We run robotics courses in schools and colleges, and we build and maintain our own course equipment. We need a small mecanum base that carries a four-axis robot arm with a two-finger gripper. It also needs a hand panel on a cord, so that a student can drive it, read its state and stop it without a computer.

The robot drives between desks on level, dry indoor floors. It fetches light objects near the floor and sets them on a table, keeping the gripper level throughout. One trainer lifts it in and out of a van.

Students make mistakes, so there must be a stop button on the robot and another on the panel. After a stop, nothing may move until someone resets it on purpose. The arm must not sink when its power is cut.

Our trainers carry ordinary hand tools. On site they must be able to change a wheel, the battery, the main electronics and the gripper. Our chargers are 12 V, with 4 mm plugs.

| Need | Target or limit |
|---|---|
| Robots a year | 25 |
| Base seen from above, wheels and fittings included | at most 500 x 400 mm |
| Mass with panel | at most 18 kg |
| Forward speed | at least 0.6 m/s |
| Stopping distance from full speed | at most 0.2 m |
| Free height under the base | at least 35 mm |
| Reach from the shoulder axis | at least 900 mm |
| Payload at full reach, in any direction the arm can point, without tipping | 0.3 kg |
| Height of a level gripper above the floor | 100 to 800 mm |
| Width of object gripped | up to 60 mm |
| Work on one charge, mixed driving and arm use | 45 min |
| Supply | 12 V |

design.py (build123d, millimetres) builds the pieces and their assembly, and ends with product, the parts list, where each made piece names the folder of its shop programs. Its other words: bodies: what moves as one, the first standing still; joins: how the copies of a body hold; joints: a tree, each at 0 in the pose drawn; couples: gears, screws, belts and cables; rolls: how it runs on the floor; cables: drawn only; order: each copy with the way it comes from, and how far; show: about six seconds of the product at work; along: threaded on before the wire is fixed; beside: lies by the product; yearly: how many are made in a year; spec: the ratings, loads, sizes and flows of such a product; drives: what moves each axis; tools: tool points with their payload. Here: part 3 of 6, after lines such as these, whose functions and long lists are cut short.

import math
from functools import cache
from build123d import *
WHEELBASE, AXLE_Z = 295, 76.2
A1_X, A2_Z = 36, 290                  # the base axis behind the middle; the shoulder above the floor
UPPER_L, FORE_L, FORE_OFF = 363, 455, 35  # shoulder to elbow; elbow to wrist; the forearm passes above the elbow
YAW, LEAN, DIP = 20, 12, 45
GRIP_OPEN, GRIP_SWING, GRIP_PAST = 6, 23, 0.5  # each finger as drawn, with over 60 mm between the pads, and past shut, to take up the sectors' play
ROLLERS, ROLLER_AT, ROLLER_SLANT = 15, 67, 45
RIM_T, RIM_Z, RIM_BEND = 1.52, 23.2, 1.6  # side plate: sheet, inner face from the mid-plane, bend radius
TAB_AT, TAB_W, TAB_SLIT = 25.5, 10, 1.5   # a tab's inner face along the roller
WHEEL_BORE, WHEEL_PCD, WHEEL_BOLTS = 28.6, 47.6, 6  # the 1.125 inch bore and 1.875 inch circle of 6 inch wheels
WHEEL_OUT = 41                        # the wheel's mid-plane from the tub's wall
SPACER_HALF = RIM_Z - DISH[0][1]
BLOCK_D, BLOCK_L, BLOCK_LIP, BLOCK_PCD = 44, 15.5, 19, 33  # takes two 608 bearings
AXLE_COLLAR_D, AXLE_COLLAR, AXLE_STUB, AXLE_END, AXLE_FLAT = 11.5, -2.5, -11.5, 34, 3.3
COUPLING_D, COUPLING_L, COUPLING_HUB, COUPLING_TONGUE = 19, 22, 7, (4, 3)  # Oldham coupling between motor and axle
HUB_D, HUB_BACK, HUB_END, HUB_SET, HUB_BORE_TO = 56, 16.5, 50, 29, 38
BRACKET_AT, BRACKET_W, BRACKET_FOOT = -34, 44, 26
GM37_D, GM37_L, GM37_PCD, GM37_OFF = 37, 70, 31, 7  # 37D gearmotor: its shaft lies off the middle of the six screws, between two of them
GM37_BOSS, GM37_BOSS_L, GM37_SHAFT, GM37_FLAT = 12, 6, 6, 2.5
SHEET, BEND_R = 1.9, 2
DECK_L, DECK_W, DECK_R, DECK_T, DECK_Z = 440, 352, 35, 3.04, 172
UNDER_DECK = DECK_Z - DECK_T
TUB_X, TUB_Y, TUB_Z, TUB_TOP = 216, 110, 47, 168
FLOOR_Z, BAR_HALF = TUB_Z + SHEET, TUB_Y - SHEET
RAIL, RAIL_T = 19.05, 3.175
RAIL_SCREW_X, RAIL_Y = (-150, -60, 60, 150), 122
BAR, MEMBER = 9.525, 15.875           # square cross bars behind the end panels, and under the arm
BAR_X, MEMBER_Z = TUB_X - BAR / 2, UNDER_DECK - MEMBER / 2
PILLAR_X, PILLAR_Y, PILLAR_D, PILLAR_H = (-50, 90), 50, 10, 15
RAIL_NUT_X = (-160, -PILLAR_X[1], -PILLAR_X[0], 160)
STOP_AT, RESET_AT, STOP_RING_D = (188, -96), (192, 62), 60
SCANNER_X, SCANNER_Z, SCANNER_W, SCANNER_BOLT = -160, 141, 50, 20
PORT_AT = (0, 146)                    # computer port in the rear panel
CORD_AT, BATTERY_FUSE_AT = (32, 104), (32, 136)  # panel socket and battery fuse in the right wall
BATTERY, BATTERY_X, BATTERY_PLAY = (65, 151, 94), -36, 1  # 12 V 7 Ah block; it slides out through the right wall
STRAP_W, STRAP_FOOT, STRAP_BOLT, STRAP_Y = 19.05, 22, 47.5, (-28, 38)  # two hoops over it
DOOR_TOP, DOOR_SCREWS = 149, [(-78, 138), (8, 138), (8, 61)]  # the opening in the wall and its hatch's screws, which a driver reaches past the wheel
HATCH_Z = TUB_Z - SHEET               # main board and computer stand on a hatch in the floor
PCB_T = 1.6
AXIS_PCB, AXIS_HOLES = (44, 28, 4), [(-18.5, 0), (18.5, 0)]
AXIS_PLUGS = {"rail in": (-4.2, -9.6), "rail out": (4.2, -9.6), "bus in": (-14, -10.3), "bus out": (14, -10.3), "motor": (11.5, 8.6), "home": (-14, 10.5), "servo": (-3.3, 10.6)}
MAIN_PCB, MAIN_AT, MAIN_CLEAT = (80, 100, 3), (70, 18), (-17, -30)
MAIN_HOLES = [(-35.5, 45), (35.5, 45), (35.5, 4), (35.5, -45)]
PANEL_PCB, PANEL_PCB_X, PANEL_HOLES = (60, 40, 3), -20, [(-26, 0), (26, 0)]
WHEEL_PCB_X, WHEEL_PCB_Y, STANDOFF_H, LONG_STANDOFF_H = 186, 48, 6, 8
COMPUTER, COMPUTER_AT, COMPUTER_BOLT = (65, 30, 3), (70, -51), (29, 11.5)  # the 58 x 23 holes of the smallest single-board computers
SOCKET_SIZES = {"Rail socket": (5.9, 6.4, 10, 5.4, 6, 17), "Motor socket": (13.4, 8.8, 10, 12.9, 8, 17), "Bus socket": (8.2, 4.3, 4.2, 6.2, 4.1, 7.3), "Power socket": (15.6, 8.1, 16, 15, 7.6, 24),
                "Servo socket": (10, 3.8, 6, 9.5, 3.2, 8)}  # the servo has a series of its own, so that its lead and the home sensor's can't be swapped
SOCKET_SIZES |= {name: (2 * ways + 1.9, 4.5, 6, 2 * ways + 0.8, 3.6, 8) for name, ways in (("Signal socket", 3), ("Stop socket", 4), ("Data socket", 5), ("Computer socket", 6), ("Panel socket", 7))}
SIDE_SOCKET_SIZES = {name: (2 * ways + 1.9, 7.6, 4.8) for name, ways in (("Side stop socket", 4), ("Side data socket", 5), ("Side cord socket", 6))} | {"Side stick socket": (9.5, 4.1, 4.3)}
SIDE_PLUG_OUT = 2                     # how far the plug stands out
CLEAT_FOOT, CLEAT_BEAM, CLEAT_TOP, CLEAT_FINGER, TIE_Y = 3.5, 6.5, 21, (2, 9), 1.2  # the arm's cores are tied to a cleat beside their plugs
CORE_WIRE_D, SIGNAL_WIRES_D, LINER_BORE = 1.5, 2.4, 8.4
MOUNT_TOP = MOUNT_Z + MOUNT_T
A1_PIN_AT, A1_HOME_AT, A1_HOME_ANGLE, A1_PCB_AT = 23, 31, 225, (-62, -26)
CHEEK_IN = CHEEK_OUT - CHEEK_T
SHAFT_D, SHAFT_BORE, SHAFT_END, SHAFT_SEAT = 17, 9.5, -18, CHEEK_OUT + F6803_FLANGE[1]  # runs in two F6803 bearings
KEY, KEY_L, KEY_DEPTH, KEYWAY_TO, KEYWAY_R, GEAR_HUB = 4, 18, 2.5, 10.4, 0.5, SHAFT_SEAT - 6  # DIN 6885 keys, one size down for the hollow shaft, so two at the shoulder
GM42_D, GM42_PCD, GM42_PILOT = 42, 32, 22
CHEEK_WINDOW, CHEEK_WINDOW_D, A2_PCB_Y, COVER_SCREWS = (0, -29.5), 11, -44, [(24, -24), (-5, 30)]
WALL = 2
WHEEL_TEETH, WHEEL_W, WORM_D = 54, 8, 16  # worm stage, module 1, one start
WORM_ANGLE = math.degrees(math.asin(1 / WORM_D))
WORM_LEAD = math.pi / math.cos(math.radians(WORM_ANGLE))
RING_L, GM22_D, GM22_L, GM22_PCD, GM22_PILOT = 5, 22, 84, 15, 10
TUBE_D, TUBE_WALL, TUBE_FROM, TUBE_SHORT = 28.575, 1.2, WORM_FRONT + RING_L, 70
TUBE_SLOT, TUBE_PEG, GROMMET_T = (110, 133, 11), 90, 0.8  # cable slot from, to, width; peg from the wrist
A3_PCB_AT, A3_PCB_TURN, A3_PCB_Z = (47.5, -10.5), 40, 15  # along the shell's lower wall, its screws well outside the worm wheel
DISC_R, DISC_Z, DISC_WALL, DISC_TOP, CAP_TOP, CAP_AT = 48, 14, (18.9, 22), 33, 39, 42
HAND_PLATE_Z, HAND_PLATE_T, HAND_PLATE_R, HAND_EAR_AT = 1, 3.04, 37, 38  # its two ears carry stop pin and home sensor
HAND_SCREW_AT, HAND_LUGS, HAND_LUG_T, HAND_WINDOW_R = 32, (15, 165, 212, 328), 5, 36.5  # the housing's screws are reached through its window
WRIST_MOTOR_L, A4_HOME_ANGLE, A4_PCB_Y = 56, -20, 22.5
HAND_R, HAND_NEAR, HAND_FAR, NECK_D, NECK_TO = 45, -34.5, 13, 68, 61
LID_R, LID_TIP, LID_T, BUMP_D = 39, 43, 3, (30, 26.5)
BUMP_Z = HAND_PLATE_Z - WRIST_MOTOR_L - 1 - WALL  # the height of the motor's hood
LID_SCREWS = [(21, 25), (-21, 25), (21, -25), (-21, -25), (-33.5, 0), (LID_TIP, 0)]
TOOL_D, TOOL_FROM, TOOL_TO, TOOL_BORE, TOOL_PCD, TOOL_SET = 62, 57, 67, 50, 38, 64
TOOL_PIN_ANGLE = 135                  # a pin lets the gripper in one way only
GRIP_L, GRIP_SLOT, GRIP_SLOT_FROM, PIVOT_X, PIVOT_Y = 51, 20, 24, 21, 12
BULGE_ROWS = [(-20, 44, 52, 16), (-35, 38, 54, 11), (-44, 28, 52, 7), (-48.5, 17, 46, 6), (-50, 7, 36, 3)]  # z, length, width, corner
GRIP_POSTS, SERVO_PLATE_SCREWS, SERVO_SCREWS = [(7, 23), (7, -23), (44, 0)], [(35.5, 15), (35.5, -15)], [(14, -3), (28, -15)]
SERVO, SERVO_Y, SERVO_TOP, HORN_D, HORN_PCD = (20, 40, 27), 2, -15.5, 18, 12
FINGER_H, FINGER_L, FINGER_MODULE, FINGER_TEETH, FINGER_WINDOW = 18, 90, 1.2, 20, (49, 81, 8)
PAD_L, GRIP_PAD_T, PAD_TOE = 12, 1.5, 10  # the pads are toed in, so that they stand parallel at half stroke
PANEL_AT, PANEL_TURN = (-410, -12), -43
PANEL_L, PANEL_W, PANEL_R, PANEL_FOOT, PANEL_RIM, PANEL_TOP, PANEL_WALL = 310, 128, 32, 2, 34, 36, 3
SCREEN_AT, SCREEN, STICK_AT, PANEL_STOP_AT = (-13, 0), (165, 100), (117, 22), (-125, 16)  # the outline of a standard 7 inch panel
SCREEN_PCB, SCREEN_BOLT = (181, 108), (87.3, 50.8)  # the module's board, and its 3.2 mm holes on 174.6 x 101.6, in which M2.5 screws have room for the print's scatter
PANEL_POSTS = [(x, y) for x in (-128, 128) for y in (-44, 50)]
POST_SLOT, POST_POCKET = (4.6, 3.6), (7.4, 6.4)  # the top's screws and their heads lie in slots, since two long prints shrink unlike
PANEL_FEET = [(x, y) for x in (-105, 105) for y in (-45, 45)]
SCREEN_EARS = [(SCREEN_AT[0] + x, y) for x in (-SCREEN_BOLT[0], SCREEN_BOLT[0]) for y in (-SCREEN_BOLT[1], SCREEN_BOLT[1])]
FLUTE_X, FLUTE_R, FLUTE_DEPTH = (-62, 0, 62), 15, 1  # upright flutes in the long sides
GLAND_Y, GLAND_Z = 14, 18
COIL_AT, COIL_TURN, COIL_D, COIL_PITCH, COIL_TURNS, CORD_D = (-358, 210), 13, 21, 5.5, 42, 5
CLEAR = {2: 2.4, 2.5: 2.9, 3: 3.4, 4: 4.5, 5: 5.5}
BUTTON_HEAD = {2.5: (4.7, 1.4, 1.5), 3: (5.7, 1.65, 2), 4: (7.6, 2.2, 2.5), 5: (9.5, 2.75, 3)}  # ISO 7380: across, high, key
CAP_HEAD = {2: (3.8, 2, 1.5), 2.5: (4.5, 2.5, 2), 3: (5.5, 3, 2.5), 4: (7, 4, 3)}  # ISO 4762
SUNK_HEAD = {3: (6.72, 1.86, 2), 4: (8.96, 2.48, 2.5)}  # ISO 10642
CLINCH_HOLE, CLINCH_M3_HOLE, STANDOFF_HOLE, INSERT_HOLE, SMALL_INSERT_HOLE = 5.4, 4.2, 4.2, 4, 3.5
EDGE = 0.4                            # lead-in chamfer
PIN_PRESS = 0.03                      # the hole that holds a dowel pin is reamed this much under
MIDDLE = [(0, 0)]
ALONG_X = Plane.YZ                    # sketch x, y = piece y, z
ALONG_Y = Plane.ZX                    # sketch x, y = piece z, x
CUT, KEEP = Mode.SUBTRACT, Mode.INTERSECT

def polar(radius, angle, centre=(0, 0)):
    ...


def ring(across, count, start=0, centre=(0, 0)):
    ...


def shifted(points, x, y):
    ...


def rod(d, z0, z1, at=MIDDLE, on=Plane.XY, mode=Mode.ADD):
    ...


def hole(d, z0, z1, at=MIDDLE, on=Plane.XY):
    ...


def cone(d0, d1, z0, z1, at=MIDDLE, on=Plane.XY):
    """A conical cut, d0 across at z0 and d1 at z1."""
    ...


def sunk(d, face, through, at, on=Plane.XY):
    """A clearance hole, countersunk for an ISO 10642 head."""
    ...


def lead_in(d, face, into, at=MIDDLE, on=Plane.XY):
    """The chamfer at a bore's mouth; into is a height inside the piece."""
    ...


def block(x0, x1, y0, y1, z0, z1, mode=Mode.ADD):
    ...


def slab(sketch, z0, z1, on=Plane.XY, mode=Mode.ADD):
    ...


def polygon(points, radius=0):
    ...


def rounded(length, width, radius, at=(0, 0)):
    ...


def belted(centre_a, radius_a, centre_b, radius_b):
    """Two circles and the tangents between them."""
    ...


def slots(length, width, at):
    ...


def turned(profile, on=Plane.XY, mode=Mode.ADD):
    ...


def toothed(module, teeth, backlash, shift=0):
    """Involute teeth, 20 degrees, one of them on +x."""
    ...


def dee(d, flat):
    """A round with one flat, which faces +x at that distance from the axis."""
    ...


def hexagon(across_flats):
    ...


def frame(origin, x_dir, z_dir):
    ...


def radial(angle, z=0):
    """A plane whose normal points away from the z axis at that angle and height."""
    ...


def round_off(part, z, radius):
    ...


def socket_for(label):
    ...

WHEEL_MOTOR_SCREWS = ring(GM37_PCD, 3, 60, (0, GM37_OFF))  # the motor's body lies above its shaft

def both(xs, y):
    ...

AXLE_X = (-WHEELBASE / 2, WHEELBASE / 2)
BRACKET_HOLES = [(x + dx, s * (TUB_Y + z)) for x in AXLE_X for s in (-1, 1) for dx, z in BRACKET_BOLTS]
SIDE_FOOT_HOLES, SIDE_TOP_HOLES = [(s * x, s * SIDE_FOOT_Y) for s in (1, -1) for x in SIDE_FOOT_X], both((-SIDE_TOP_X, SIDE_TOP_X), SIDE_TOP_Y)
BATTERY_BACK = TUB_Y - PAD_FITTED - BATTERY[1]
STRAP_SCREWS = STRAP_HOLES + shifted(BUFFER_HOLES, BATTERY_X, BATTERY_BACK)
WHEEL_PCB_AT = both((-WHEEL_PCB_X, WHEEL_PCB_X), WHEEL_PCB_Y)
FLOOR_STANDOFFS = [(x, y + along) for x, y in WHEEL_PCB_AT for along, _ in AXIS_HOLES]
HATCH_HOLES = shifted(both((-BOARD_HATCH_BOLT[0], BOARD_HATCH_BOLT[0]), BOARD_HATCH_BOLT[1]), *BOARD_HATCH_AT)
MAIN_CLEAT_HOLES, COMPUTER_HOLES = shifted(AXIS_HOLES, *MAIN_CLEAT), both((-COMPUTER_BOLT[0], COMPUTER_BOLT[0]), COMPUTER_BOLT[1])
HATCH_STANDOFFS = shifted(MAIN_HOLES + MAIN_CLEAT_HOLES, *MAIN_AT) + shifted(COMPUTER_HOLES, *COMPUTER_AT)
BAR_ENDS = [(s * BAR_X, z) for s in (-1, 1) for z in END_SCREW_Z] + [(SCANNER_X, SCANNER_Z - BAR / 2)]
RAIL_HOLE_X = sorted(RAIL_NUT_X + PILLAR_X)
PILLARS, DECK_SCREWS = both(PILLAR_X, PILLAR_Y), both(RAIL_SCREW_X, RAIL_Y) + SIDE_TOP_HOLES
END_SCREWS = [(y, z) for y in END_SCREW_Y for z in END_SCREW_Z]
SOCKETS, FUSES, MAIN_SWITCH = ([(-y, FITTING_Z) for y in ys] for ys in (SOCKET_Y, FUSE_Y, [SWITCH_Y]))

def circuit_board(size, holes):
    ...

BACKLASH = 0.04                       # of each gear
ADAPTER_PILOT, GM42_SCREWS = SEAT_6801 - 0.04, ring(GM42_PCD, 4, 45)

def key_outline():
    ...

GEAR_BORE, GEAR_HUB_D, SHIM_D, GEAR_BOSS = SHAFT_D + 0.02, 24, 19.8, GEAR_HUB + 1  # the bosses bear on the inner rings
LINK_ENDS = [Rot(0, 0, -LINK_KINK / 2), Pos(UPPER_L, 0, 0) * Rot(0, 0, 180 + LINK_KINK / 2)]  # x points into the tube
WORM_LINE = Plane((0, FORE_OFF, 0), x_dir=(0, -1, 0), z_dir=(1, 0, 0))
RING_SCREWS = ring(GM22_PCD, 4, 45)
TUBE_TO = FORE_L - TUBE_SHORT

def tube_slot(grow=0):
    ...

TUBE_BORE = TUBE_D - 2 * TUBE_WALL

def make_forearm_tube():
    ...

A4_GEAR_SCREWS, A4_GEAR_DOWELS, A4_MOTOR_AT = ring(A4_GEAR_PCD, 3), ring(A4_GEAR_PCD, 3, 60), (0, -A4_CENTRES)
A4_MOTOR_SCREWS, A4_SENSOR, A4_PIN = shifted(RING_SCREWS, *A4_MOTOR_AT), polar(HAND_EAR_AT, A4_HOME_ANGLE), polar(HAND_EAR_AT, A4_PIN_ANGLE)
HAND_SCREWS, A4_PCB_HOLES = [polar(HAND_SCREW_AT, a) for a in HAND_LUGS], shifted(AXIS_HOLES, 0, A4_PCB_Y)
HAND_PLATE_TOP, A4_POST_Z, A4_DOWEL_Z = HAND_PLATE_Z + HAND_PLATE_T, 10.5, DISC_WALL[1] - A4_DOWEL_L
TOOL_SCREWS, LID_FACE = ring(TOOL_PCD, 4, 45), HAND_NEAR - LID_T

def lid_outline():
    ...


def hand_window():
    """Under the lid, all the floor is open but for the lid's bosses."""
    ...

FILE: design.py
def make_hand_housing():
    """Slides over the wired hand plate from the lid's side, and is piloted on the plate's rim."""
    with BuildPart() as lugs:
        for angle in HAND_LUGS:
            slab(belted(polar(HAND_SCREW_AT, angle), 4, polar(HAND_R - 4.6, angle), 4.2), HAND_PLATE_Z - HAND_LUG_T, HAND_PLATE_TOP)
        hole(2 * HAND_PLATE_R + 0.5, HAND_PLATE_Z, HAND_PLATE_TOP)
        lead_in(2 * HAND_PLATE_R + 0.5, HAND_PLATE_TOP, 0)
        hole(10, HAND_PLATE_Z, HAND_PLATE_TOP, [A4_SENSOR])  # room for the sensor's ear
    with BuildPart() as neck_room:
        rod(NECK_D - 2 * WALL, 0, TOOL_FROM - 4, on=ALONG_X)
        hole(2 * HAND_R, -40, 40)
        hole(2 * (DISC_R + 1 + WALL), HAND_FAR - WALL, 40)
        rod(9, TOOL_FROM - 7, TOOL_FROM, TOOL_SCREWS, ALONG_X, CUT)
    with BuildPart() as room:
        rod(2 * (HAND_R - WALL), HAND_NEAR + WALL, HAND_FAR + 1)
        round_off(room, HAND_NEAR + WALL, 4)
    with BuildPart() as housing:
        rod(2 * HAND_R, HAND_NEAR, HAND_FAR)
        round_off(housing, HAND_NEAR, 5.5)
        rod(NECK_D, 5, NECK_TO, on=ALONG_X)
        slab(lid_outline(), HAND_NEAR, -10)
        hole(2 * (DISC_R + 1), HAND_FAR, 40)
        add(room.part, mode=CUT)
        add(neck_room.part, mode=CUT)
        hole(TOOL_D + 0.3, TOOL_FROM, NECK_TO, on=ALONG_X)
        hole(24, TOOL_FROM - 8, TOOL_FROM, on=ALONG_X)
        hole(16, HAND_R - 6, HAND_R + 2, [(0, -12)], ALONG_X)  # the servo's lead
        rod(8, HAND_NEAR + 1, HAND_NEAR + 7, LID_SCREWS)
        add(lugs.part)
        slab(hand_window(), HAND_NEAR, HAND_NEAR + 3, mode=CUT)
        hole(INSERT_HOLE, HAND_NEAR, HAND_NEAR + 6, LID_SCREWS)
        hole(CLEAR[3], HAND_PLATE_Z - HAND_LUG_T, HAND_PLATE_Z, HAND_SCREWS)
        hole(INSERT_HOLE, TOOL_FROM - 6, TOOL_FROM, TOOL_SCREWS, ALONG_X)
    return housing.part


def make_hand_lid():
    foot, top = BUMP_D
    with BuildPart() as bump:
        turned([(0, BUMP_Z), (top, BUMP_Z), (foot, LID_FACE), (0, LID_FACE)], Plane((*A4_MOTOR_AT, 0)))
        round_off(bump, BUMP_Z, 2.5)
    with BuildPart() as lid:
        slab(lid_outline(), LID_FACE, HAND_NEAR)
        round_off(lid, LID_FACE, 1.5)
        add(bump.part)
        cone(foot - 3.2, top - 3.2, HAND_NEAR, BUMP_Z + WALL, [A4_MOTOR_AT])
        sunk(3, LID_FACE, HAND_NEAR, LID_SCREWS)
    return lid.part


TOOL_PROFILE = [(26, TOOL_FROM), (TOOL_D, TOOL_FROM, EDGE), (TOOL_D, TOOL_TO, EDGE), (TOOL_BORE, TOOL_TO, EDGE), (TOOL_BORE, TOOL_FROM + 2), (26, TOOL_FROM + 2)]


def make_tool_flange():
    with BuildPart() as flange:
        turned(TOOL_PROFILE)
        hole(CLEAR[3], TOOL_FROM, TOOL_FROM + 2, TOOL_SCREWS)
        for angle in range(0, 360, 90):
            hole(3, TOOL_BORE / 2 - 1, TOOL_D, on=radial(angle, TOOL_SET))
        hole(3 - PIN_PRESS, TOOL_BORE / 2 - 1, TOOL_D, on=radial(TOOL_PIN_ANGLE, TOOL_SET))
    return flange.part


# ================================================================ gripper: x toward the fingertips, z up
DIMPLE_R, SPIGOT_L, GRIP_BACK = TOOL_BORE / 2 - 1, TOOL_TO - TOOL_FROM - 2.5, 3
DRIVE_PIVOT, IDLE_PIVOT = (PIVOT_X, PIVOT_Y), (PIVOT_X, -PIVOT_Y)
SERVO_PLATE_TOP, FINGER_TOP = SERVO_TOP + HAND_PLATE_T, FINGER_H / 2


SERVO_WELL = (PIVOT_X - SERVO[0] / 2 - 0.5, PIVOT_X + SERVO[0] / 2 + 0.5, SERVO_Y - SERVO[1] / 2 - 0.5, SERVO_Y + SERVO[1] / 2 + 0.5)  # from and to in x and y


def bulge(inset, rows=BULGE_ROWS):
    return [Pos(PIVOT_X + (z > -30) * 2, 0, z) * rounded(length - 2 * inset, width - 2 * inset, corner - inset) for z, length, width, corner in rows]


@cache
def gripper_shell():
    """Hollow but for the walls of the servo's well and the screws' bosses."""
    back, front = SERVO_WELL[:2]
    with BuildPart() as room:
        rod(NECK_D - 2 * WALL, WALL, GRIP_L - WALL, on=ALONG_X)
        fillet(room.edges().sort_by(Axis.X)[-1], 5)
        loft(bulge(WALL + 0.5, BULGE_ROWS[:3]))
        block(back - WALL, front + WALL, -40, 40, -60, SERVO_TOP, CUT)
        for x, y in SERVO_PLATE_SCREWS:  # at the sides, the bosses run into the wall
            block(0, x + 2.5, math.copysign(18, y), math.copysign(40, y), -60, SERVO_TOP, CUT)
        hole(8, -60, SERVO_TOP, GRIP_POSTS + SERVO_PLATE_SCREWS)
    with BuildPart() as shell:
        rod(NECK_D, 0, GRIP_L, on=ALONG_X)
        fillet(shell.edges().sort_by(Axis.X)[-1], 7)
        loft(bulge(0))
        add(room.part, mode=CUT)
        slab(rounded(80, GRIP_SLOT, GRIP_SLOT / 2 - 0.5, (GRIP_SLOT_FROM + 40, 0)), -40, 40, Plane.XZ, CUT)
    return shell.part


def on_spigot(angle):
    """Looks at the spigot from outside, level with the set screws; its x runs toward the fingers."""
    return Plane(Rot(90, 0, 0) * ALONG_X.location * radial(angle, TOOL_SET - TOOL_TO).location)


def make_gripper_body():
    with BuildPart() as body:
        add(gripper_shell())
        block(GRIP_BACK, GRIP_L + 1, -40, 40, 0, 40, CUT)
        rod(TOOL_BORE - 0.3, -SPIGOT_L, 1, on=ALONG_X)
        chamfer(body.edges().sort_by(Axis.X)[0], 0.6)
        hole(44.4, -SPIGOT_L, WALL, on=ALONG_X)
        rod(8, SERVO_TOP - 1, 0, GRIP_POSTS)
        block(*SERVO_WELL, SERVO_TOP - SERVO[2] - 0.6, SERVO_TOP, CUT)
        block(0, PIVOT_X, -4, 4, SERVO_TOP - 7, SERVO_TOP, CUT)  # the servo's lead
        hole(INSERT_HOLE, -6, 0, GRIP_POSTS)
        hole(INSERT_HOLE, SERVO_TOP - 6, SERVO_TOP, SERVO_PLATE_SCREWS)
        for angle in range(0, 360, 90):
            hole(3.2, DIMPLE_R, TOOL_BORE / 2, on=on_spigot(angle))
        slab(polygon([(1.8, 1.7), (1.8, -1.7), (-3.5, -1.7), (-5, -2.6), (-5, 2.6), (-3.5, 1.7)]), DIMPLE_R - 3, TOOL_BORE / 2, on_spigot(TOOL_PIN_ANGLE), CUT)  # for the flange's pin
    return body.part


def make_gripper_lid():
    with BuildPart() as bosses:
        rod(8.4, 0, 40, GRIP_POSTS)
        rod(9, FINGER_TOP + 0.4, 40, [DRIVE_PIVOT, IDLE_PIVOT])
        rod(NECK_D - WALL, 0, GRIP_L - 2.6, on=ALONG_X, mode=KEEP)
    with BuildPart() as lid:
        add(gripper_shell())
        add(bosses.part)
        block(GRIP_BACK + 0.2, GRIP_L + 1, -40, 40, 0, 40, KEEP)
        hole(CLEAR[3], 0, 40, GRIP_POSTS)
        hole(6, 16, 40, GRIP_POSTS)
        hole(5.4, FINGER_TOP, FINGER_TOP + 7, [DRIVE_PIVOT])
        hole(4.2, FINGER_TOP, FINGER_TOP + 7, [IDLE_PIVOT])
    return lid.part


def make_servo_plate():
    with BuildPart() as plate:
        slab(polygon([(9, -17), (14, -24), (39.5, -24), (39.5, 24), (14, 24), (9, 17)], 2), 0, HAND_PLATE_T)
        hole(HORN_D + 0.4, 0, HAND_PLATE_T, [DRIVE_PIVOT])
        hole(4 - PIN_PRESS, 0, HAND_PLATE_T, [IDLE_PIVOT])
        lead_in(4 - PIN_PRESS, HAND_PLATE_T, 0, [IDLE_PIVOT])
        hole(CLEAR[2.5], 0, HAND_PLATE_T, SERVO_SCREWS)
        hole(CLEAR[3], 0, HAND_PLATE_T, SERVO_PLATE_SCREWS)
    return plate.part


PAD_TIP = polar(GRIP_PAD_T, 90 - PAD_TOE, (FINGER_L, -PIVOT_Y))  # the finger's face, from its pivot, when the pads' tips meet
PAD_HEEL, PAD_MIDDLE = (polar(length, 180 - PAD_TOE, PAD_TIP) for length in (PAD_L, PAD_L / 2))
HORN_SCREWS, HORN_SEAT = ring(HORN_PCD, 2), FINGER_TOP - 4.5


def claw(tooth_at):
    """A finger round its pivot, shut; the other finger lies toward -y. tooth_at: the angle of one tooth."""
    with BuildSketch() as outline:
        with BuildLine():
            outer = Spline((0, 10), (28, 14.5), (60, 11), (PAD_TIP[0], PAD_TIP[1] + 4.5))
            inner = Spline(PAD_HEEL, (58, 2), (30, 4.5), (8, -4))
            Polyline(outer @ 1, PAD_TIP, inner @ 0)
            Line(inner @ 1, outer @ 0)
        make_face()
        Circle(10.2)
    with BuildSketch() as sector:
        add(Rot(0, 0, tooth_at) * toothed(FINGER_MODULE, FINGER_TEETH, 0.15))
        add(polygon([(0, 0), polar(20, tooth_at - 63), polar(20, tooth_at), polar(20, tooth_at + 45)]), mode=KEEP)
    start, end, high = FINGER_WINDOW
    with BuildPart() as finger:
        slab(outline.sketch, -FINGER_TOP, FINGER_TOP)
        slab(sector.sketch, -FINGER_TOP, FINGER_TOP)
        slab(rounded(end - start - 4, high, high / 2 - 0.5, ((start + end) / 2 - 2, 0)), -30, 30, Plane.XZ, CUT)
    return finger.part


def make_driven_finger():
    with BuildPart() as finger:
        add(claw(-90))
        rod(5, FINGER_TOP, FINGER_TOP + 5)
        hole(CLEAR[2.5], -FINGER_TOP, FINGER_TOP, HORN_SCREWS)
        hole(5, HORN_SEAT, FINGER_TOP, HORN_SCREWS)
    return finger.part


def make_idle_finger():
    with BuildPart() as finger:
        add(claw(-90 - 180 / FINGER_TEETH))
        mirror(about=Plane.XZ, mode=Mode.REPLACE)
        rod(8, SERVO_PLATE_TOP + 0.3, 0)
        hole(4.2, -FINGER_H, FINGER_H)
    return finger.part


def make_finger_pad():
    with BuildPart() as pad:
        slab(rounded(PAD_L - 1, FINGER_H - 2, 1.5), 0, GRIP_PAD_T)
    return pad.part


# ================================================================ hand panel
PANEL_SEAT, PANEL_FLOOR = PANEL_TOP - PANEL_WALL, PANEL_FOOT + PANEL_WALL
PANEL_PCB_HOLES, PANEL_PCB_Z, SCREEN_EAR_Z = shifted(PANEL_HOLES, PANEL_PCB_X, 0), PANEL_FLOOR + 4, PANEL_SEAT - 4
PANEL_POST_Z = 12


def panel_outline(inset):
    return rounded(PANEL_L - 2 * inset, PANEL_W - 2 * inset, PANEL_R - inset)


def make_panel_base():
    with BuildPart() as base:
        slab(panel_outline(0), PANEL_FOOT, PANEL_RIM)
        round_off(base, PANEL_FOOT, 4)
        round_off(base, PANEL_RIM, 0.8)
        hole(2 * FLUTE_R, PANEL_FOOT, PANEL_RIM, both(FLUTE_X, PANEL_W / 2 + FLUTE_R - FLUTE_DEPTH))
        slab(panel_outline(PANEL_WALL + 0.7), PANEL_FLOOR, PANEL_RIM, mode=CUT)
        slab(panel_outline(2.2), PANEL_SEAT, PANEL_RIM, mode=CUT)
        rod(11, PANEL_FLOOR, PANEL_POST_Z, PANEL_POSTS)
        rod(6.5, PANEL_FLOOR, PANEL_PCB_Z, PANEL_PCB_HOLES)
        slab(slots(*POST_SLOT, PANEL_POSTS), PANEL_FOOT, PANEL_POST_Z, mode=CUT)
        slab(slots(*POST_POCKET, PANEL_POSTS), PANEL_FOOT, PANEL_POST_Z - 4, mode=CUT)
        hole(SMALL_INSERT_HOLE, PANEL_PCB_Z - 5.4, PANEL_PCB_Z, PANEL_PCB_HOLES)
        hole(10.6, PANEL_FOOT, PANEL_FOOT + 1, PANEL_FEET)
        hole(12.3, -PANEL_L, 10 - PANEL_L / 2, [(GLAND_Y, GLAND_Z)], ALONG_X)
    return base.part


def make_panel_top():
    with BuildPart() as top:
        slab(panel_outline(2.5), PANEL_SEAT, PANEL_TOP)
        round_off(top, PANEL_TOP, 1.5)
        rod(9, PANEL_POST_Z, PANEL_SEAT, PANEL_POSTS)
        rod(8, SCREEN_EAR_Z, PANEL_SEAT, SCREEN_EARS)
        slab(rounded(SCREEN[0] + 1, SCREEN[1] + 1, 1.5, SCREEN_AT), PANEL_SEAT, PANEL_TOP, mode=CUT)
        hole(INSERT_HOLE, PANEL_POST_Z, PANEL_POST_Z + 6, PANEL_POSTS)
        hole(SMALL_INSERT_HOLE, SCREEN_EAR_Z, SCREEN_EAR_Z + 5.4, SCREEN_EARS)
        hole(16.3, PANEL_SEAT, PANEL_TOP, [PANEL_STOP_AT])
        hole(36.4, PANEL_SEAT, PANEL_TOP, [STICK_AT])
    return top.part


# ================================================================ bought parts
def shank(d, length, top=0):
    return [(d, top), (d, -length, 0.12 * d), (0, -length)]


@cache
def button_screw(d, length):
    across, high, key = BUTTON_HEAD[d]
    with BuildPart() as screw:
        turned([(0, high), (0.42 * across, high), (0.74 * across, 0.7 * high), (0.92 * across, 0.38 * high), (across, 0.15 * high), (across, 0), *shank(d, length)])
        slab(hexagon(key), 0.4 * high, high, mode=CUT)
    return screw.part


@cache
def cap_screw(d, length):
    across, high, key = CAP_HEAD[d]
    with BuildPart() as screw:
        turned([(0, high), (across, high, 0.1 * high), (across, 0), *shank(d, length)])
        slab(hexagon(key), 0.45 * high, high, mode=CUT)
    return screw.part


@cache
def sunk_screw(d, length):
    across, high, key = SUNK_HEAD[d]
    with BuildPart() as screw:
        turned([(0, 0), (across, 0), *shank(d, length, -high)])
        slab(hexagon(key), -0.7 * high, 0, mode=CUT)
    return screw.part


@cache
def set_screw(d, length):
    with BuildPart() as screw:
        turned([(0, 0), *shank(d, length)])
        slab(hexagon(d / 2), -0.5 * d, 0, mode=CUT)
    return screw.part


def stack(rows, bore=0):
    """A round part from rows of (diameter, from z, to z)."""
    with BuildPart() as part:
        for d, z0, z1 in rows:
            rod(d, z0, z1)
        if bore:
            hole(bore, -100, 100)
    return part.part


def nut(d, across_flats, high):
    with BuildPart() as part:
        slab(hexagon(across_flats), 0, high)
        hole(d, 0, high)
    return part.part


def lock_nut():
    with BuildPart() as part:
        add(nut(4, 7, 3.2))
        turned([(4, 3.2), (6.6, 3.2), (5.6, 5), (4, 5)])
    return part.part


def pin(d, length):
    with BuildPart() as part:
        turned([(0, 0), (d, 0, 0.1 * d), (d, length, 0.1 * d), (0, length)])
    return part.part


def bearing(bore, outside, width, flange=None):
    """Inner and outer ring, from z = 0; a flange (diameter, width) lies at z = 0."""
    split_d = round(bore + 0.32 * (outside - bore), 1)
    rim = [(flange[0], 0), flange, (outside, flange[1])] if flange else [(outside, 0, 0.3)]
    with BuildPart() as inner:
        turned([(bore, 0, 0.3), (split_d, 0), (split_d, width), (bore, width, 0.3)])
    with BuildPart() as outer:
        turned([(split_d + 0.6, 0), *rim, (outside, width, 0.3), (split_d + 0.6, width)])
    return inner.part, outer.part


def circlip(groove, outside, thick, mouth):
    with BuildPart() as clip:
        rod(outside, 0, thick)
        hole(groove, 0, thick)
        block(0, outside, -mouth / 2, mouth / 2, 0, thick, CUT)
    return clip.part


def parallel_key():
    with BuildPart() as key:
        slab(key_outline(), SHAFT_D / 2 - KEY_DEPTH, SHAFT_D / 2 - KEY_DEPTH + KEY, ALONG_X)
    return key.part


# Gearmotors: boss and case as rows of (diameter, from z, to z), face holes (thread, depth, places), the shaft (diameter, length, flat)
# GM42: planetary gearhead, flange, flat brushless motor, brake. GM22: planetary gearhead, coreless motor, encoder.
# GM22_BRAKED: planetary gearhead with the same face, flat brushless motor, brake.
GM37 = ([(GM37_BOSS - 0.05, 0, GM37_BOSS_L), (GM37_D, -25, 0), (34.5, -58, -25), (35.5, -GM37_L, -58)], (3, 6, ring(GM37_PCD, 6, 30, (GM37_OFF, 0))), (GM37_SHAFT, 21, GM37_FLAT))
GM42 = ([(GM42_PILOT - 0.05, 0, 2), (GM42_D, -44, 0), (39, -47, -44), (GM42_D, -62, -47), (34, -70, -62), (20, -76, -70)], (4, 8, GM42_SCREWS), (8, 25, 3))
GM22 = ([(GM22_PILOT - 0.05, 0, 1.5), (GM22_D, -27, 0), (GM22_D - 0.4, -75, -27), (16, -GM22_L, -75)], (2, 4.5, RING_SCREWS), (4, 17.5, 1.5))
GM22_BRAKED = ([GM22[0][0], (GM22_D, -32, 0), (GM22_D - 1, -46, -32), (20, -WRIST_MOTOR_L, -46)], GM22[1], (4, 15, 1.5))


def gearmotor(rows, face, output, off=0):
    """Case and output shaft; the mounting face lies at z = 0, and the case's middle off along x."""
    (thread, depth, places), (d, length, flat), boss = face, output, rows[0][2]
    with BuildPart() as case:
        rod(*rows[0])
        for row in rows[1:]:
            rod(*row, [(off, 0)])
        hole(thread, -depth, 0, places)
        hole(d + 0.06, -8, boss)
    with BuildPart() as shaft:
        rod(d, -7.9, max(4, boss))
        slab(dee(d, flat), max(4, boss), length)
    return case.part, shaft.part


def coupling_hub():
    wide, high = COUPLING_TONGUE
    with BuildPart() as hub:
        rod(COUPLING_D, 0, COUPLING_HUB + high)
        for s in (-1, 1):
            block(-COUPLING_D, COUPLING_D, s * wide / 2, s * COUPLING_D, COUPLING_HUB, COUPLING_L, CUT)
        hole(GM37_SHAFT + 0.02, 0, COUPLING_L)
        hole(4, 0, COUPLING_D, on=radial(0, COUPLING_HUB / 2))
    return hub.part

def coupling_disc():
    """Its two slots lie crosswise, so the hubs may be off each other in any direction."""
    half, deep, length = COUPLING_TONGUE[0] / 2, COUPLING_TONGUE[1] + 0.1, COUPLING_L - 2 * COUPLING_HUB
    with BuildPart() as disc:
        rod(COUPLING_D, 0, length)
        hole(GM37_SHAFT + 2, 0, length)
        block(-COUPLING_D, COUPLING_D, -half, half, 0, deep, CUT)
        block(-half, half, -COUPLING_D, COUPLING_D, length - deep, length, CUT)
    return disc.part


WHEEL_PITCH_D = WHEEL_TEETH / math.cos(math.radians(WORM_ANGLE))


def worm_wheel():
    """Throated: toward its faces the teeth rise with the worm's round, and so touch it along a line."""
    def teeth(z):
        twist = math.degrees(WORM_LEAD * math.asin(2 * z / WORM_D) / (math.pi * WHEEL_PITCH_D))
        rise = WORM_D / 2 - math.sqrt(WORM_D ** 2 / 4 - z ** 2)
        return Pos(0, 0, z) * Rot(0, 0, twist) * toothed(WHEEL_PITCH_D / WHEEL_TEETH, WHEEL_TEETH, 2.5 * BACKLASH, 0.85 * rise).outer_wire()

    with BuildPart() as wheel:
        add(Solid.make_loft([teeth(s * WHEEL_W / 2) for s in (-1, 0, 1)]))
        rod(WHEEL_TEETH + 3, -WHEEL_W, WHEEL_W, mode=KEEP)
        rod(GEAR_HUB_D, -GEAR_HUB, GEAR_HUB)
        turned([(0, -GEAR_HUB), (GEAR_BORE + 0.6, -GEAR_HUB), (GEAR_BORE, 0.3 - GEAR_HUB), (GEAR_BORE, GEAR_HUB - 0.3), (GEAR_BORE + 0.6, GEAR_HUB), (0, GEAR_HUB)], mode=CUT)
        block(0, KEYWAY_TO, -KEY / 2, KEY / 2, -GEAR_HUB, GEAR_HUB, CUT)
    return wheel.part


def thrust_bearing():
    """The housing washer with the balls, and the shaft washer."""
    return stack([(14, 0, 1.4), (13, 1.4, 3.6)], 6.2), stack([(13.8, 3.6, 5)], 6)


def slot_grommet():
    """Edge strip round the forearm's cable slot."""
    with BuildPart() as grommet:
        rod(TUBE_D + 2 * GROMMET_T, TUBE_FROM, TUBE_TO, on=ALONG_X)
        hole(TUBE_BORE - 2 * GROMMET_T, TUBE_FROM, TUBE_TO, on=ALONG_X)
        slab(tube_slot(0.7), -TUBE_D, 0, ALONG_Y, KEEP)
        slab(tube_slot(-GROMMET_T), -TUBE_D, 0, ALONG_Y, CUT)
        add(make_forearm_tube(), mode=CUT)
    return grommet.part


def gripper_servo():
    """Case, in the gripper's frame, and horn, in the driven finger's."""
    wide, long, high = SERVO
    with BuildPart() as case:
        slab(rounded(wide, long, 2, (PIVOT_X, SERVO_Y)), SERVO_TOP - high, SERVO_TOP)
        rod(HORN_D + 0.2, SERVO_TOP, SERVO_TOP + 2, [DRIVE_PIVOT])
        hole(6.06, SERVO_TOP - 5, SERVO_TOP + 2, [DRIVE_PIVOT])
        hole(2.5, SERVO_TOP - 4.5, SERVO_TOP, SERVO_SCREWS)
    with BuildPart() as horn:
        rod(6, SERVO_TOP - 4.9, -FINGER_TOP)
        rod(HORN_D, -FINGER_TOP - 3.5, -FINGER_TOP)
        hole(2.5, -FINGER_H, 0, HORN_SCREWS)
    return case.part, horn.part


TERMINAL_X, TERMINAL_Y, TERMINAL_Z, RECEPTACLE_L = 22.5, 64, BATTERY[2] + 3, 18


def battery():
    """Both 6.3 mm tabs lie at the hatch's end, so that they come out first and never pass a strap."""
    with BuildPart() as part:
        slab(rounded(*BATTERY[:2], 3), 0, BATTERY[2])
        for x in (-TERMINAL_X, TERMINAL_X):
            block(x - 3.15, x + 3.15, TERMINAL_Y, TERMINAL_Y + 0.8, BATTERY[2], TERMINAL_Z + 0.4)
            block(x - 3.15, x + 3.15, TERMINAL_Y - 8, TERMINAL_Y, TERMINAL_Z - 0.4, TERMINAL_Z + 0.4)
    return part.part


def receptacle():
    with BuildPart() as part:
        slab(rounded(9.4, 4, 1), 0, RECEPTACLE_L)
        block(-3.15, 3.15, -0.4, 0.4, 0, 8.5, CUT)
    return part.part


def computer():
    with BuildPart() as part:
        add(circuit_board(COMPUTER, COMPUTER_HOLES))
        block(-12, 3, -8, 7, PCB_T, PCB_T + 1.4)
        block(-25.4, 25.4, 9, 14, PCB_T, PCB_T + 8.5)
        block(5, 25, -15, -8, PCB_T, PCB_T + 3.2)
    return part.part


def scanner():
    with BuildPart() as part:
        slab(rounded(SCANNER_W, SCANNER_W, 3), 0, 41)
        turned([(0, 41), (44, 41), (43, 48), (41.5, 48), (39, 62), (40, 62), (39, 70, 1.5), (0, 70)])
        hole(3, 0, 6, [(0, -SCANNER_BOLT), (0, SCANNER_BOLT)])
    return part.part


TAG_Y = 3


def fitting(front, thread, depth, tags=(-TAG_Y, TAG_Y)):
    """A part for a panel hole: front is its turned profile before the panel (z = 0); solder tags stand behind it."""
    with BuildPart() as part:
        turned([(0, -depth), (thread, -depth, 0.5), (thread, 0), *front])
        for x in tags:
            block(x - 0.4, x + 0.4, -1.5, 1.5, -depth - 5, -depth)
    return part.part


FITTING_DEPTH, FUSE_DEPTH, STOP_DEPTH, SCREEN_BACK = 19, 34, 20, SCREEN_EAR_Z - PCB_T - 2
STOP_TAGS = [k * TAG_Y for k in (-2, -1, 1, 2)]  # a pair for each of its two contacts
SOCKET_FRONT = [(15, 0), (15, 5, 1), (4.2, 5), (4.2, -12), (0, -12)]
FUSE_FRONT = [(18, 0), (18, 2), (15, 2), (14, 6, 0.8), (0, 6)]
SWITCH_FRONT = [(25, 0), (24, 2.5), (18, 2.5), (18, 4.5, 1), (0, 3.5)]
RESET_FRONT = [(17, 0), (16, 5), (11, 5), (11, 8, 1), (0, 8)]
STOP_FRONT = [(24, 0), (24, 4), (21, 6), (0, 6)]
PORT_FRONT = [(22, 0), (22, 2, 0.6), (12, 2), (12, -9), (0, -9)]
STICK_FRONT = [(52, 0), (51, 3, 1), (30, 3), (26, 1), (0, 1)]


def stop_cap():
    with BuildPart() as cap:
        turned([(0, 6), (18, 6), (18, 7), (28, 7, 1), (28, 21, 2.5), (0, 22)])
    return cap.part


def stick():
    with BuildPart() as part:
        with BuildSketch(Plane.XZ):
            with BuildLine():
                knob = ThreePointArc((12, 20), (17.5, 40), (11, 62))
                crown = ThreePointArc(knob @ 1, (6, 65.5), (0, 66.5))
                Polyline(crown @ 1, (0, 1), (11, 1), (9, 6), (4.5, 9), (4.5, 18), knob @ 0)
            make_face()
        revolve(axis=Axis.Z)
    return part.part


def display():
    """The touch panel on its board, with the board's parts behind."""
    with BuildPart() as part:
        slab(rounded(*SCREEN, 1, SCREEN_AT), SCREEN_EAR_Z, PANEL_TOP - 0.5)
        slab(rounded(*SCREEN_PCB, 2, SCREEN_AT), SCREEN_EAR_Z - PCB_T, SCREEN_EAR_Z)
        slab(rounded(140, 70, 2, SCREEN_AT), SCREEN_BACK, SCREEN_EAR_Z - PCB_T)
        hole(3.2, 0, PANEL_TOP, SCREEN_EARS)
    return part.part


GLAND_L = 58


def gland():
    ribs = [row for k in range(7) for row in ((12.6 - 0.6 * k, 20 + 5.4 * k), (12.6 - 0.6 * k, 23.4 + 5.4 * k), (7.5, 23.4 + 5.4 * k), (7.5, 25.4 + 5.4 * k))]
    with BuildPart() as part:
        turned([(CORD_D + 0.4, -11), (12, -11, 0.6), (12, 0), (15, 0), (15, 18, 1.5), (12.6, 18), *ribs[1:-1], (7.5, GLAND_L), (CORD_D + 0.4, GLAND_L)])
        slab(hexagon(15.2), 0, 4)
        hole(CORD_D + 0.4, -11, GLAND_L)
    return part.part


def coil():
    radius = (COIL_D - CORD_D) / 2
    turn = Edge.make_helix(COIL_PITCH, COIL_PITCH, radius)
    path = Wire([Pos(0, 0, k * COIL_PITCH) * turn for k in range(COIL_TURNS)])
    return Solid.sweep(Face(Wire([Edge.make_circle(CORD_D / 2, Plane(turn @ 0, z_dir=turn % 0))])), path, is_frenet=True)


def socket(name):
    """A keyed board socket with its plug."""
    wide, deep, high, plug_wide, plug_deep, plug_high = SOCKET_SIZES[name]
    with BuildPart() as part:
        block(-wide / 2, wide / 2, -deep / 2, deep / 2, 0, high)
        block(-plug_wide / 2, plug_wide / 2, -plug_deep / 2, plug_deep / 2, 0, plug_high)
        block(-1.2, 1.2, 0, deep / 2, 0, plug_high)
    return part.part


def side_socket(name):
    """Its plug goes in from +x."""
    wide, deep, high = SIDE_SOCKET_SIZES[name]
    half = wide / 2
    with BuildPart() as part:
        block(-deep / 2, deep / 2, -half, half, 0, high)
        block(0, deep / 2 + SIDE_PLUG_OUT, 0.55 - half, half - 0.55, 0.6, high - 0.4)
    return part.part


def cable_tie():
    """Round a cleat's finger and the cores on it."""
    half, top = (CLEAT_FINGER[1] - CLEAT_FINGER[0]) / 2, SIGNAL_WIRES_D
    with BuildPart() as tie:
        slab(rounded(2 * half + 1.6, top + 4.1, 0.8, (0, (top - 2.5) / 2)), -1.2, 1.2, Plane.XZ)
        block(-half, half, -2, 2, -2.5, top, CUT)
        block(-2, 2, -1.2, 1.2, -6, -3)
    return tie.part


SENSOR_L = 10


# ================================================================ where the copies stand, and on which body
HERE, FLIP = Location(), Rot(180, 0, 0)
BASE = Pos(A1_X, 0, 0)
TURRET = BASE * Rot(0, 0, -YAW)
SHOULDER = TURRET * frame((0, 0, A2_Z), (-1, 0, 0), (0, 1, 0))
UPPER = SHOULDER * Rot(0, 0, 90 - LEAN)
LINK_FOOT, LINK_HEAD = (UPPER * end for end in LINK_ENDS)
ELBOW_ANGLE = 90 - LEAN + DIP         # folded from straight
ELBOW = UPPER * Pos(UPPER_L, 0, 0) * Rot(0, 0, -ELBOW_ANGLE)
WORM = ELBOW * WORM_LINE.location
WRIST = ELBOW * Pos(FORE_L, FORE_OFF, 0)
HAND = WRIST * Rot(0, 0, DIP)
TOOL = HAND * ALONG_X.location
GRIP = HAND * frame((TOOL_TO, 0, 0), (1, 0, 0), (0, 1, 0))
DRIVEN, IDLE = GRIP * Pos(*DRIVE_PIVOT) * Rot(0, 0, GRIP_OPEN), GRIP * Pos(*IDLE_PIVOT) * Rot(0, 0, -GRIP_OPEN)
PANEL = Location((*PANEL_AT, 0), (0, 0, PANEL_TURN))
FRONT, REAR = (frame((s * (TUB_X + SHEET), 0, 0), (0, s, 0), (s, 0, 0)) for s in (-1, 1))  # the end panels' outer faces
LEFT, RIGHT = (frame((0, s * TUB_Y, 0), (-s, 0, 0), (0, s, 0)) for s in (-1, 1))  # the tub's outer faces
WHEELS = ["front left wheel", "front right wheel", "rear left wheel", "rear right wheel"]
DRIVES = [frame((x, s * TUB_Y, AXLE_Z), (-s, 0, 0), (0, s, 0)) for x in AXLE_X for s in (-1, 1)]
HANDS = [1, -1, -1, 1]                # right-hand wheels on one diagonal, left-hand on the other
AXLES = [drive * Rot(0, 0, 90) for drive in DRIVES]
RIMS = [drive * Pos(0, 0, WHEEL_OUT) * Rot(0, 0, -90) for drive in DRIVES]
ROLLER_PLACES = [rim * Rot(0, 0, 360 * k / ROLLERS) * Pos(ROLLER_AT, 0, 0) * Rot(-hand * ROLLER_SLANT, 0, 0) for rim, hand in zip(RIMS, HANDS) for k in range(ROLLERS)]
ROLLER_NAMES = [f"roller {k + 1}" for k in range(len(ROLLER_PLACES))]

AT, RIDES = {}, {}


def stand(name, bodies, *places):
    """Adds copies of a piece. With several bodies, the copies are shared out among them in equal runs."""
    places = [p for item in places for p in (item if isinstance(item, list) else [item])]
    bodies = [bodies] if isinstance(bodies, str) else bodies
    AT.setdefault(name, []).extend(places)
    RIDES.setdefault(name, []).extend(bodies[k * len(bodies) // len(places)] for k in range(len(places)))


def over(frames, z, points=MIDDLE):
    return [f * Pos(x, y, z) for f in (frames if isinstance(frames, list) else [frames]) for x, y in points]


def under(frames, z, points=MIDDLE):
    return [place * FLIP for place in over(frames, z, points)]


def around(place, radius, angles, z):
    return [place * radial(a, z).location * Pos(0, 0, radius) for a in angles]


def meshing(gear_angle, gear_teeth, way, pinion_teeth):
    """The turn of a pinion that lies in that direction from its gear."""
    return way + 180 + (180 + (way - gear_angle) * gear_teeth) / pinion_teeth


def bearings(name, inner_body, outer_body, *places):
    stand(f"{name} inner ring", inner_body, *places)
    stand(f"{name} outer ring", outer_body, *places)


def board(body, place, plugs):
    stand("Axis board", body, place)
    for label in plugs:
        stand(socket_for(label), body, over(place, PCB_T, [AXIS_PLUGS[label]]))


def cleat(body, place, sides):
    stand("Cable cleat", body, over(place, PCB_T))
    stand("Cleat screw", body, over(place, PCB_T + CLEAT_BEAM, AXIS_HOLES))
    stand("Cable tie", body, over(place, PCB_T + CLEAT_TOP, [(s * sum(CLEAT_FINGER) / 2, TIE_Y) for s in sides]))


# wheels
for hand, name in ((1, "Right-hand wheel plate"), (-1, "Left-hand wheel plate")):
    for wheel, rim in [(w, r) for w, r, h in zip(WHEELS, RIMS, HANDS) if h == hand]:
        stand(name, wheel, rim * FLIP, rim)
stand("Wheel spacer", WHEELS, RIMS)
stand("Roller tyre", ROLLER_NAMES, ROLLER_PLACES)
stand("Roller core", ROLLER_NAMES, ROLLER_PLACES)
stand("Roller axle", WHEELS, over(ROLLER_PLACES, TAB_AT + RIM_T))
stand("Roller nut", WHEELS, under(ROLLER_PLACES, -TAB_AT - RIM_T))
stand("Wheel bolt", WHEELS, over(RIMS, SPACER_HALF + RIM_T, ring(WHEEL_PCD, WHEEL_BOLTS)))
stand("Wheel hub", WHEELS, AXLES)
stand("Hub set screw", WHEELS, *[around(axle, AXLE_FLAT + 10, (0, 90), HUB_SET) for axle in AXLES])
stand("Hub screw", WHEELS, over(AXLES, HUB_END))
stand("Wheel axle", WHEELS, AXLES)
COUPLING_HUBS = [hub for axle in AXLES for hub in (axle * Pos(0, 0, AXLE_COLLAR) * Rot(0, 0, 90) * FLIP, axle * Pos(0, 0, AXLE_COLLAR - COUPLING_L))]
stand("Coupling hub", WHEELS, COUPLING_HUBS)
stand("Coupling disc", WHEELS, over(AXLES, AXLE_COLLAR - COUPLING_L + COUPLING_HUB))
stand("Axle set screw", WHEELS, *[around(hub, GM37_FLAT + 6, [0], COUPLING_HUB / 2) for hub in COUPLING_HUBS])
bearings("Wheel bearing", WHEELS, "chassis", [drive * Pos(0, 0, z) for drive in DRIVES for z in (7, 0)])
stand("Bearing block", "chassis", DRIVES)
stand("Block screw", "chassis", under(DRIVES, -SHEET, ring(BLOCK_PCD, 4, 45)))
stand("Motor bracket", "chassis", DRIVES)
stand("Bracket nut", "chassis", over(HERE, FLOOR_Z + SHEET, BRACKET_HOLES))
stand("Bracket screw", "chassis", under(HERE, TUB_Z, BRACKET_HOLES))
stand("Wheel motor", "chassis", over(AXLES, BRACKET_AT - SHEET))
stand("Wheel motor shaft", WHEELS, over(AXLES, BRACKET_AT - SHEET))
stand("Wheel motor screw", "chassis", over(DRIVES, BRACKET_AT, WHEEL_MOTOR_SCREWS))

# chassis
WALLS = [(LEFT, 1), (RIGHT, -1)]      # each with the way that its x runs
stand("Tub", "chassis", HERE)
stand("Wall nut", "chassis", *[under(wall, -SHEET, [(s * x, MEMBER_Z) for x in RAIL_NUT_X]) for wall, s in WALLS])
stand("Floor nut", "chassis", over(HERE, FLOOR_Z, SIDE_FOOT_HOLES + HATCH_HOLES))
stand("Floor standoff", "chassis", over(HERE, TUB_Z, FLOOR_STANDOFFS))
stand("End bar", "chassis", [Location((x, 0, z), (0, 90, 0)) for x, z in BAR_ENDS[:-1]])
stand("Scanner bar", "chassis", Pos(SCANNER_X, 0, SCANNER_Z - BAR / 2))
stand("Bar screw", "chassis", *[over(wall, 0, [(s * x, z) for x, z in BAR_ENDS]) for wall, s in WALLS])
stand("Arm member", "chassis", [Pos(x, 0, MEMBER_Z) for x in PILLAR_X])
stand("Rail", "chassis", [wall * Pos(0, UNDER_DECK, 0) * Rot(0, 0, 180) for wall, _ in WALLS])
stand("Rail nut", "chassis", under(HERE, UNDER_DECK - RAIL_T, both(RAIL_SCREW_X, RAIL_Y)))
stand("Rail screw", "chassis", over([LEFT, RIGHT], RAIL_T, [(x, MEMBER_Z) for x in RAIL_HOLE_X]))
stand("Front panel", "chassis", over(FRONT, -SHEET))
stand("Rear panel", "chassis", over(REAR, -SHEET))
stand("End panel screw", "chassis", over([FRONT, REAR], 0, END_SCREWS))
stand("Side panel", "chassis", HERE, Rot(0, 0, 180))
stand("Side panel nut", "chassis", under(HERE, UNDER_DECK - SHEET, SIDE_TOP_HOLES))
stand("Side panel screw", "chassis", under(HERE, TUB_Z - SHEET, SIDE_FOOT_HOLES))
stand("Deck", "chassis", Pos(0, 0, UNDER_DECK))
stand("Deck screw", "chassis", over(HERE, DECK_Z, DECK_SCREWS))
CELL, DOOR = Pos(BATTERY_X, BATTERY_BACK + BATTERY[1] / 2, FLOOR_Z), Pos(0, TUB_Y, 0) * Plane.XZ.location
stand("Wall nut", "chassis", over(DOOR, SHEET, DOOR_SCREWS))
stand("Battery hatch", "chassis", over(DOOR, -SHEET))
stand("Board hatch", "chassis", Pos(0, 0, HATCH_Z))
stand("Antenna window", "chassis", over(HERE, HATCH_Z, [COMPUTER_AT]))
stand("Hatch standoff", "chassis", over(HERE, HATCH_Z, HATCH_STANDOFFS))
stand("Hatch screw", "chassis", under(HERE, HATCH_Z, HATCH_HOLES), under(DOOR, -SHEET, DOOR_SCREWS))
stand("Battery", "chassis", CELL)
stand("Battery receptacle", "chassis", [CELL * Pos(x, TERMINAL_Y, TERMINAL_Z) * Plane.XZ.location for x in (-TERMINAL_X, TERMINAL_X)])
stand("Battery pad", "chassis", over(DOOR, 0, [(BATTERY_X, FLOOR_Z + BATTERY[2] / 2)]))
stand("Battery strap", "chassis", [Location((BATTERY_X, y, FLOOR_Z), (0, 0, 90)) for y in STRAP_Y])
stand("Battery stop", "chassis", Pos(BATTERY_X, BATTERY_BACK, FLOOR_Z))
stand("Strap nut", "chassis", over(HERE, FLOOR_Z + SHEET, STRAP_SCREWS))
stand("Strap screw", "chassis", under(HERE, TUB_Z, STRAP_SCREWS))
stand("Scanner", "chassis", Pos(SCANNER_X, 0, SCANNER_Z))
stand("Scanner screw", "chassis", under(HERE, SCANNER_Z - BAR, both([SCANNER_X], SCANNER_BOLT)))
stand("Red socket", "chassis", over(FRONT, 0, SOCKETS[:1]))
stand("Black socket", "chassis", over(FRONT, 0, SOCKETS[1:]))
stand("Charging fuse", "chassis", over(FRONT, 0, FUSES[:1]))
stand("Main fuse", "chassis", over(FRONT, 0, FUSES[1:]))
stand("Main switch", "chassis", over(FRONT, 0, MAIN_SWITCH))
stand("Reset button", "chassis", over(HERE, DECK_Z, [RESET_AT]))
stand("Stop ring", "chassis", over(HERE, DECK_Z, [STOP_AT]))
STOPS = over(HERE, DECK_Z + 1.5, [STOP_AT]) + over(PANEL, PANEL_TOP, [PANEL_STOP_AT])
stand("Stop switch", "chassis", STOPS)
stand("Stop button", "chassis", STOPS)
CORD_SOCKET, BATTERY_FUSE = (RIGHT * Pos(-x, z, 0) for x, z in (CORD_AT, BATTERY_FUSE_AT))
stand("Battery fuse", "chassis", BATTERY_FUSE)
stand("Computer port", "chassis", over(REAR, 0, [PORT_AT]))
stand("Cord socket", "chassis", CORD_SOCKET)
stand("Cord plug", "chassis", CORD_SOCKET)
stand("Nut M8", "chassis", under(FRONT, -SHEET, SOCKETS))
stand("Nut M12", "chassis", under(FRONT, -SHEET, FUSES), under(HERE, UNDER_DECK, [RESET_AT]), under(BATTERY_FUSE, -SHEET))
stand("Nut M16", "chassis", under(HERE, UNDER_DECK, [STOP_AT]), under(PANEL, PANEL_SEAT, [PANEL_STOP_AT]), under(REAR, -SHEET, [PORT_AT]), under(CORD_SOCKET, -SHEET))
stand("Nut M20", "chassis", under(FRONT, -SHEET, MAIN_SWITCH))

# boards: four for the wheels, then one for each arm axis
WHEEL_PCBS = [Location((x, y, TUB_Z + STANDOFF_H), (0, 0, -math.copysign(90, x))) for x, y in WHEEL_PCB_AT]
A1_PCB = BASE * Pos(*A1_PCB_AT, MOUNT_TOP - LONG_STANDOFF_H) * FLIP * Rot(0, 0, -90)
A2_PCB = SHOULDER * Pos(0, A2_PCB_Y, -CHEEK_IN - LONG_STANDOFF_H) * Rot(0, 180, 0)
A3_PCB = ELBOW * Pos(*A3_PCB_AT, A3_PCB_Z) * Rot(0, 0, A3_PCB_TURN) * FLIP
A4_PCB = HAND * Pos(0, A4_PCB_Y, HAND_PLATE_TOP - STANDOFF_H) * FLIP
MAIN_BOARD, COMPUTER_BOARD = (Pos(*at, HATCH_Z + STANDOFF_H) for at in (MAIN_AT, COMPUTER_AT))
PANEL_BOARD, MAIN_CLEAT_AT = PANEL * Pos(PANEL_PCB_X, 0, PANEL_PCB_Z), MAIN_BOARD * Pos(*MAIN_CLEAT)
FED, ONWARD = ["rail in", "bus in", "motor"], ["rail out", "bus out"]
for k, place in enumerate(WHEEL_PCBS):
    board("chassis", place, FED + ONWARD * (k in (0, 3)))
board("chassis", A1_PCB, FED + ["home"])
for body, place in (("turret", A2_PCB), ("forearm", A3_PCB)):
    board(body, place, FED + ONWARD + ["home"])
    cleat(body, place, (-1, 1))
board("hand", A4_PCB, FED + ["home", "servo"])
cleat("hand", A4_PCB, [-1])
cleat("chassis", MAIN_CLEAT_AT, (-1, 1))
stand("End socket", "hand", over(A4_PCB, PCB_T, [AXIS_PLUGS["bus out"]]))
stand("Main board", "chassis", MAIN_BOARD)
stand("Computer", "chassis", COMPUTER_BOARD)
stand("Panel board", "chassis", PANEL_BOARD)
stand("Board screw", "chassis", over(WHEEL_PCBS + [A1_PCB], PCB_T, AXIS_HOLES), over(MAIN_BOARD, PCB_T, MAIN_HOLES), over(COMPUTER_BOARD, PCB_T, COMPUTER_HOLES),
      over(PANEL_BOARD, PCB_T, PANEL_HOLES))
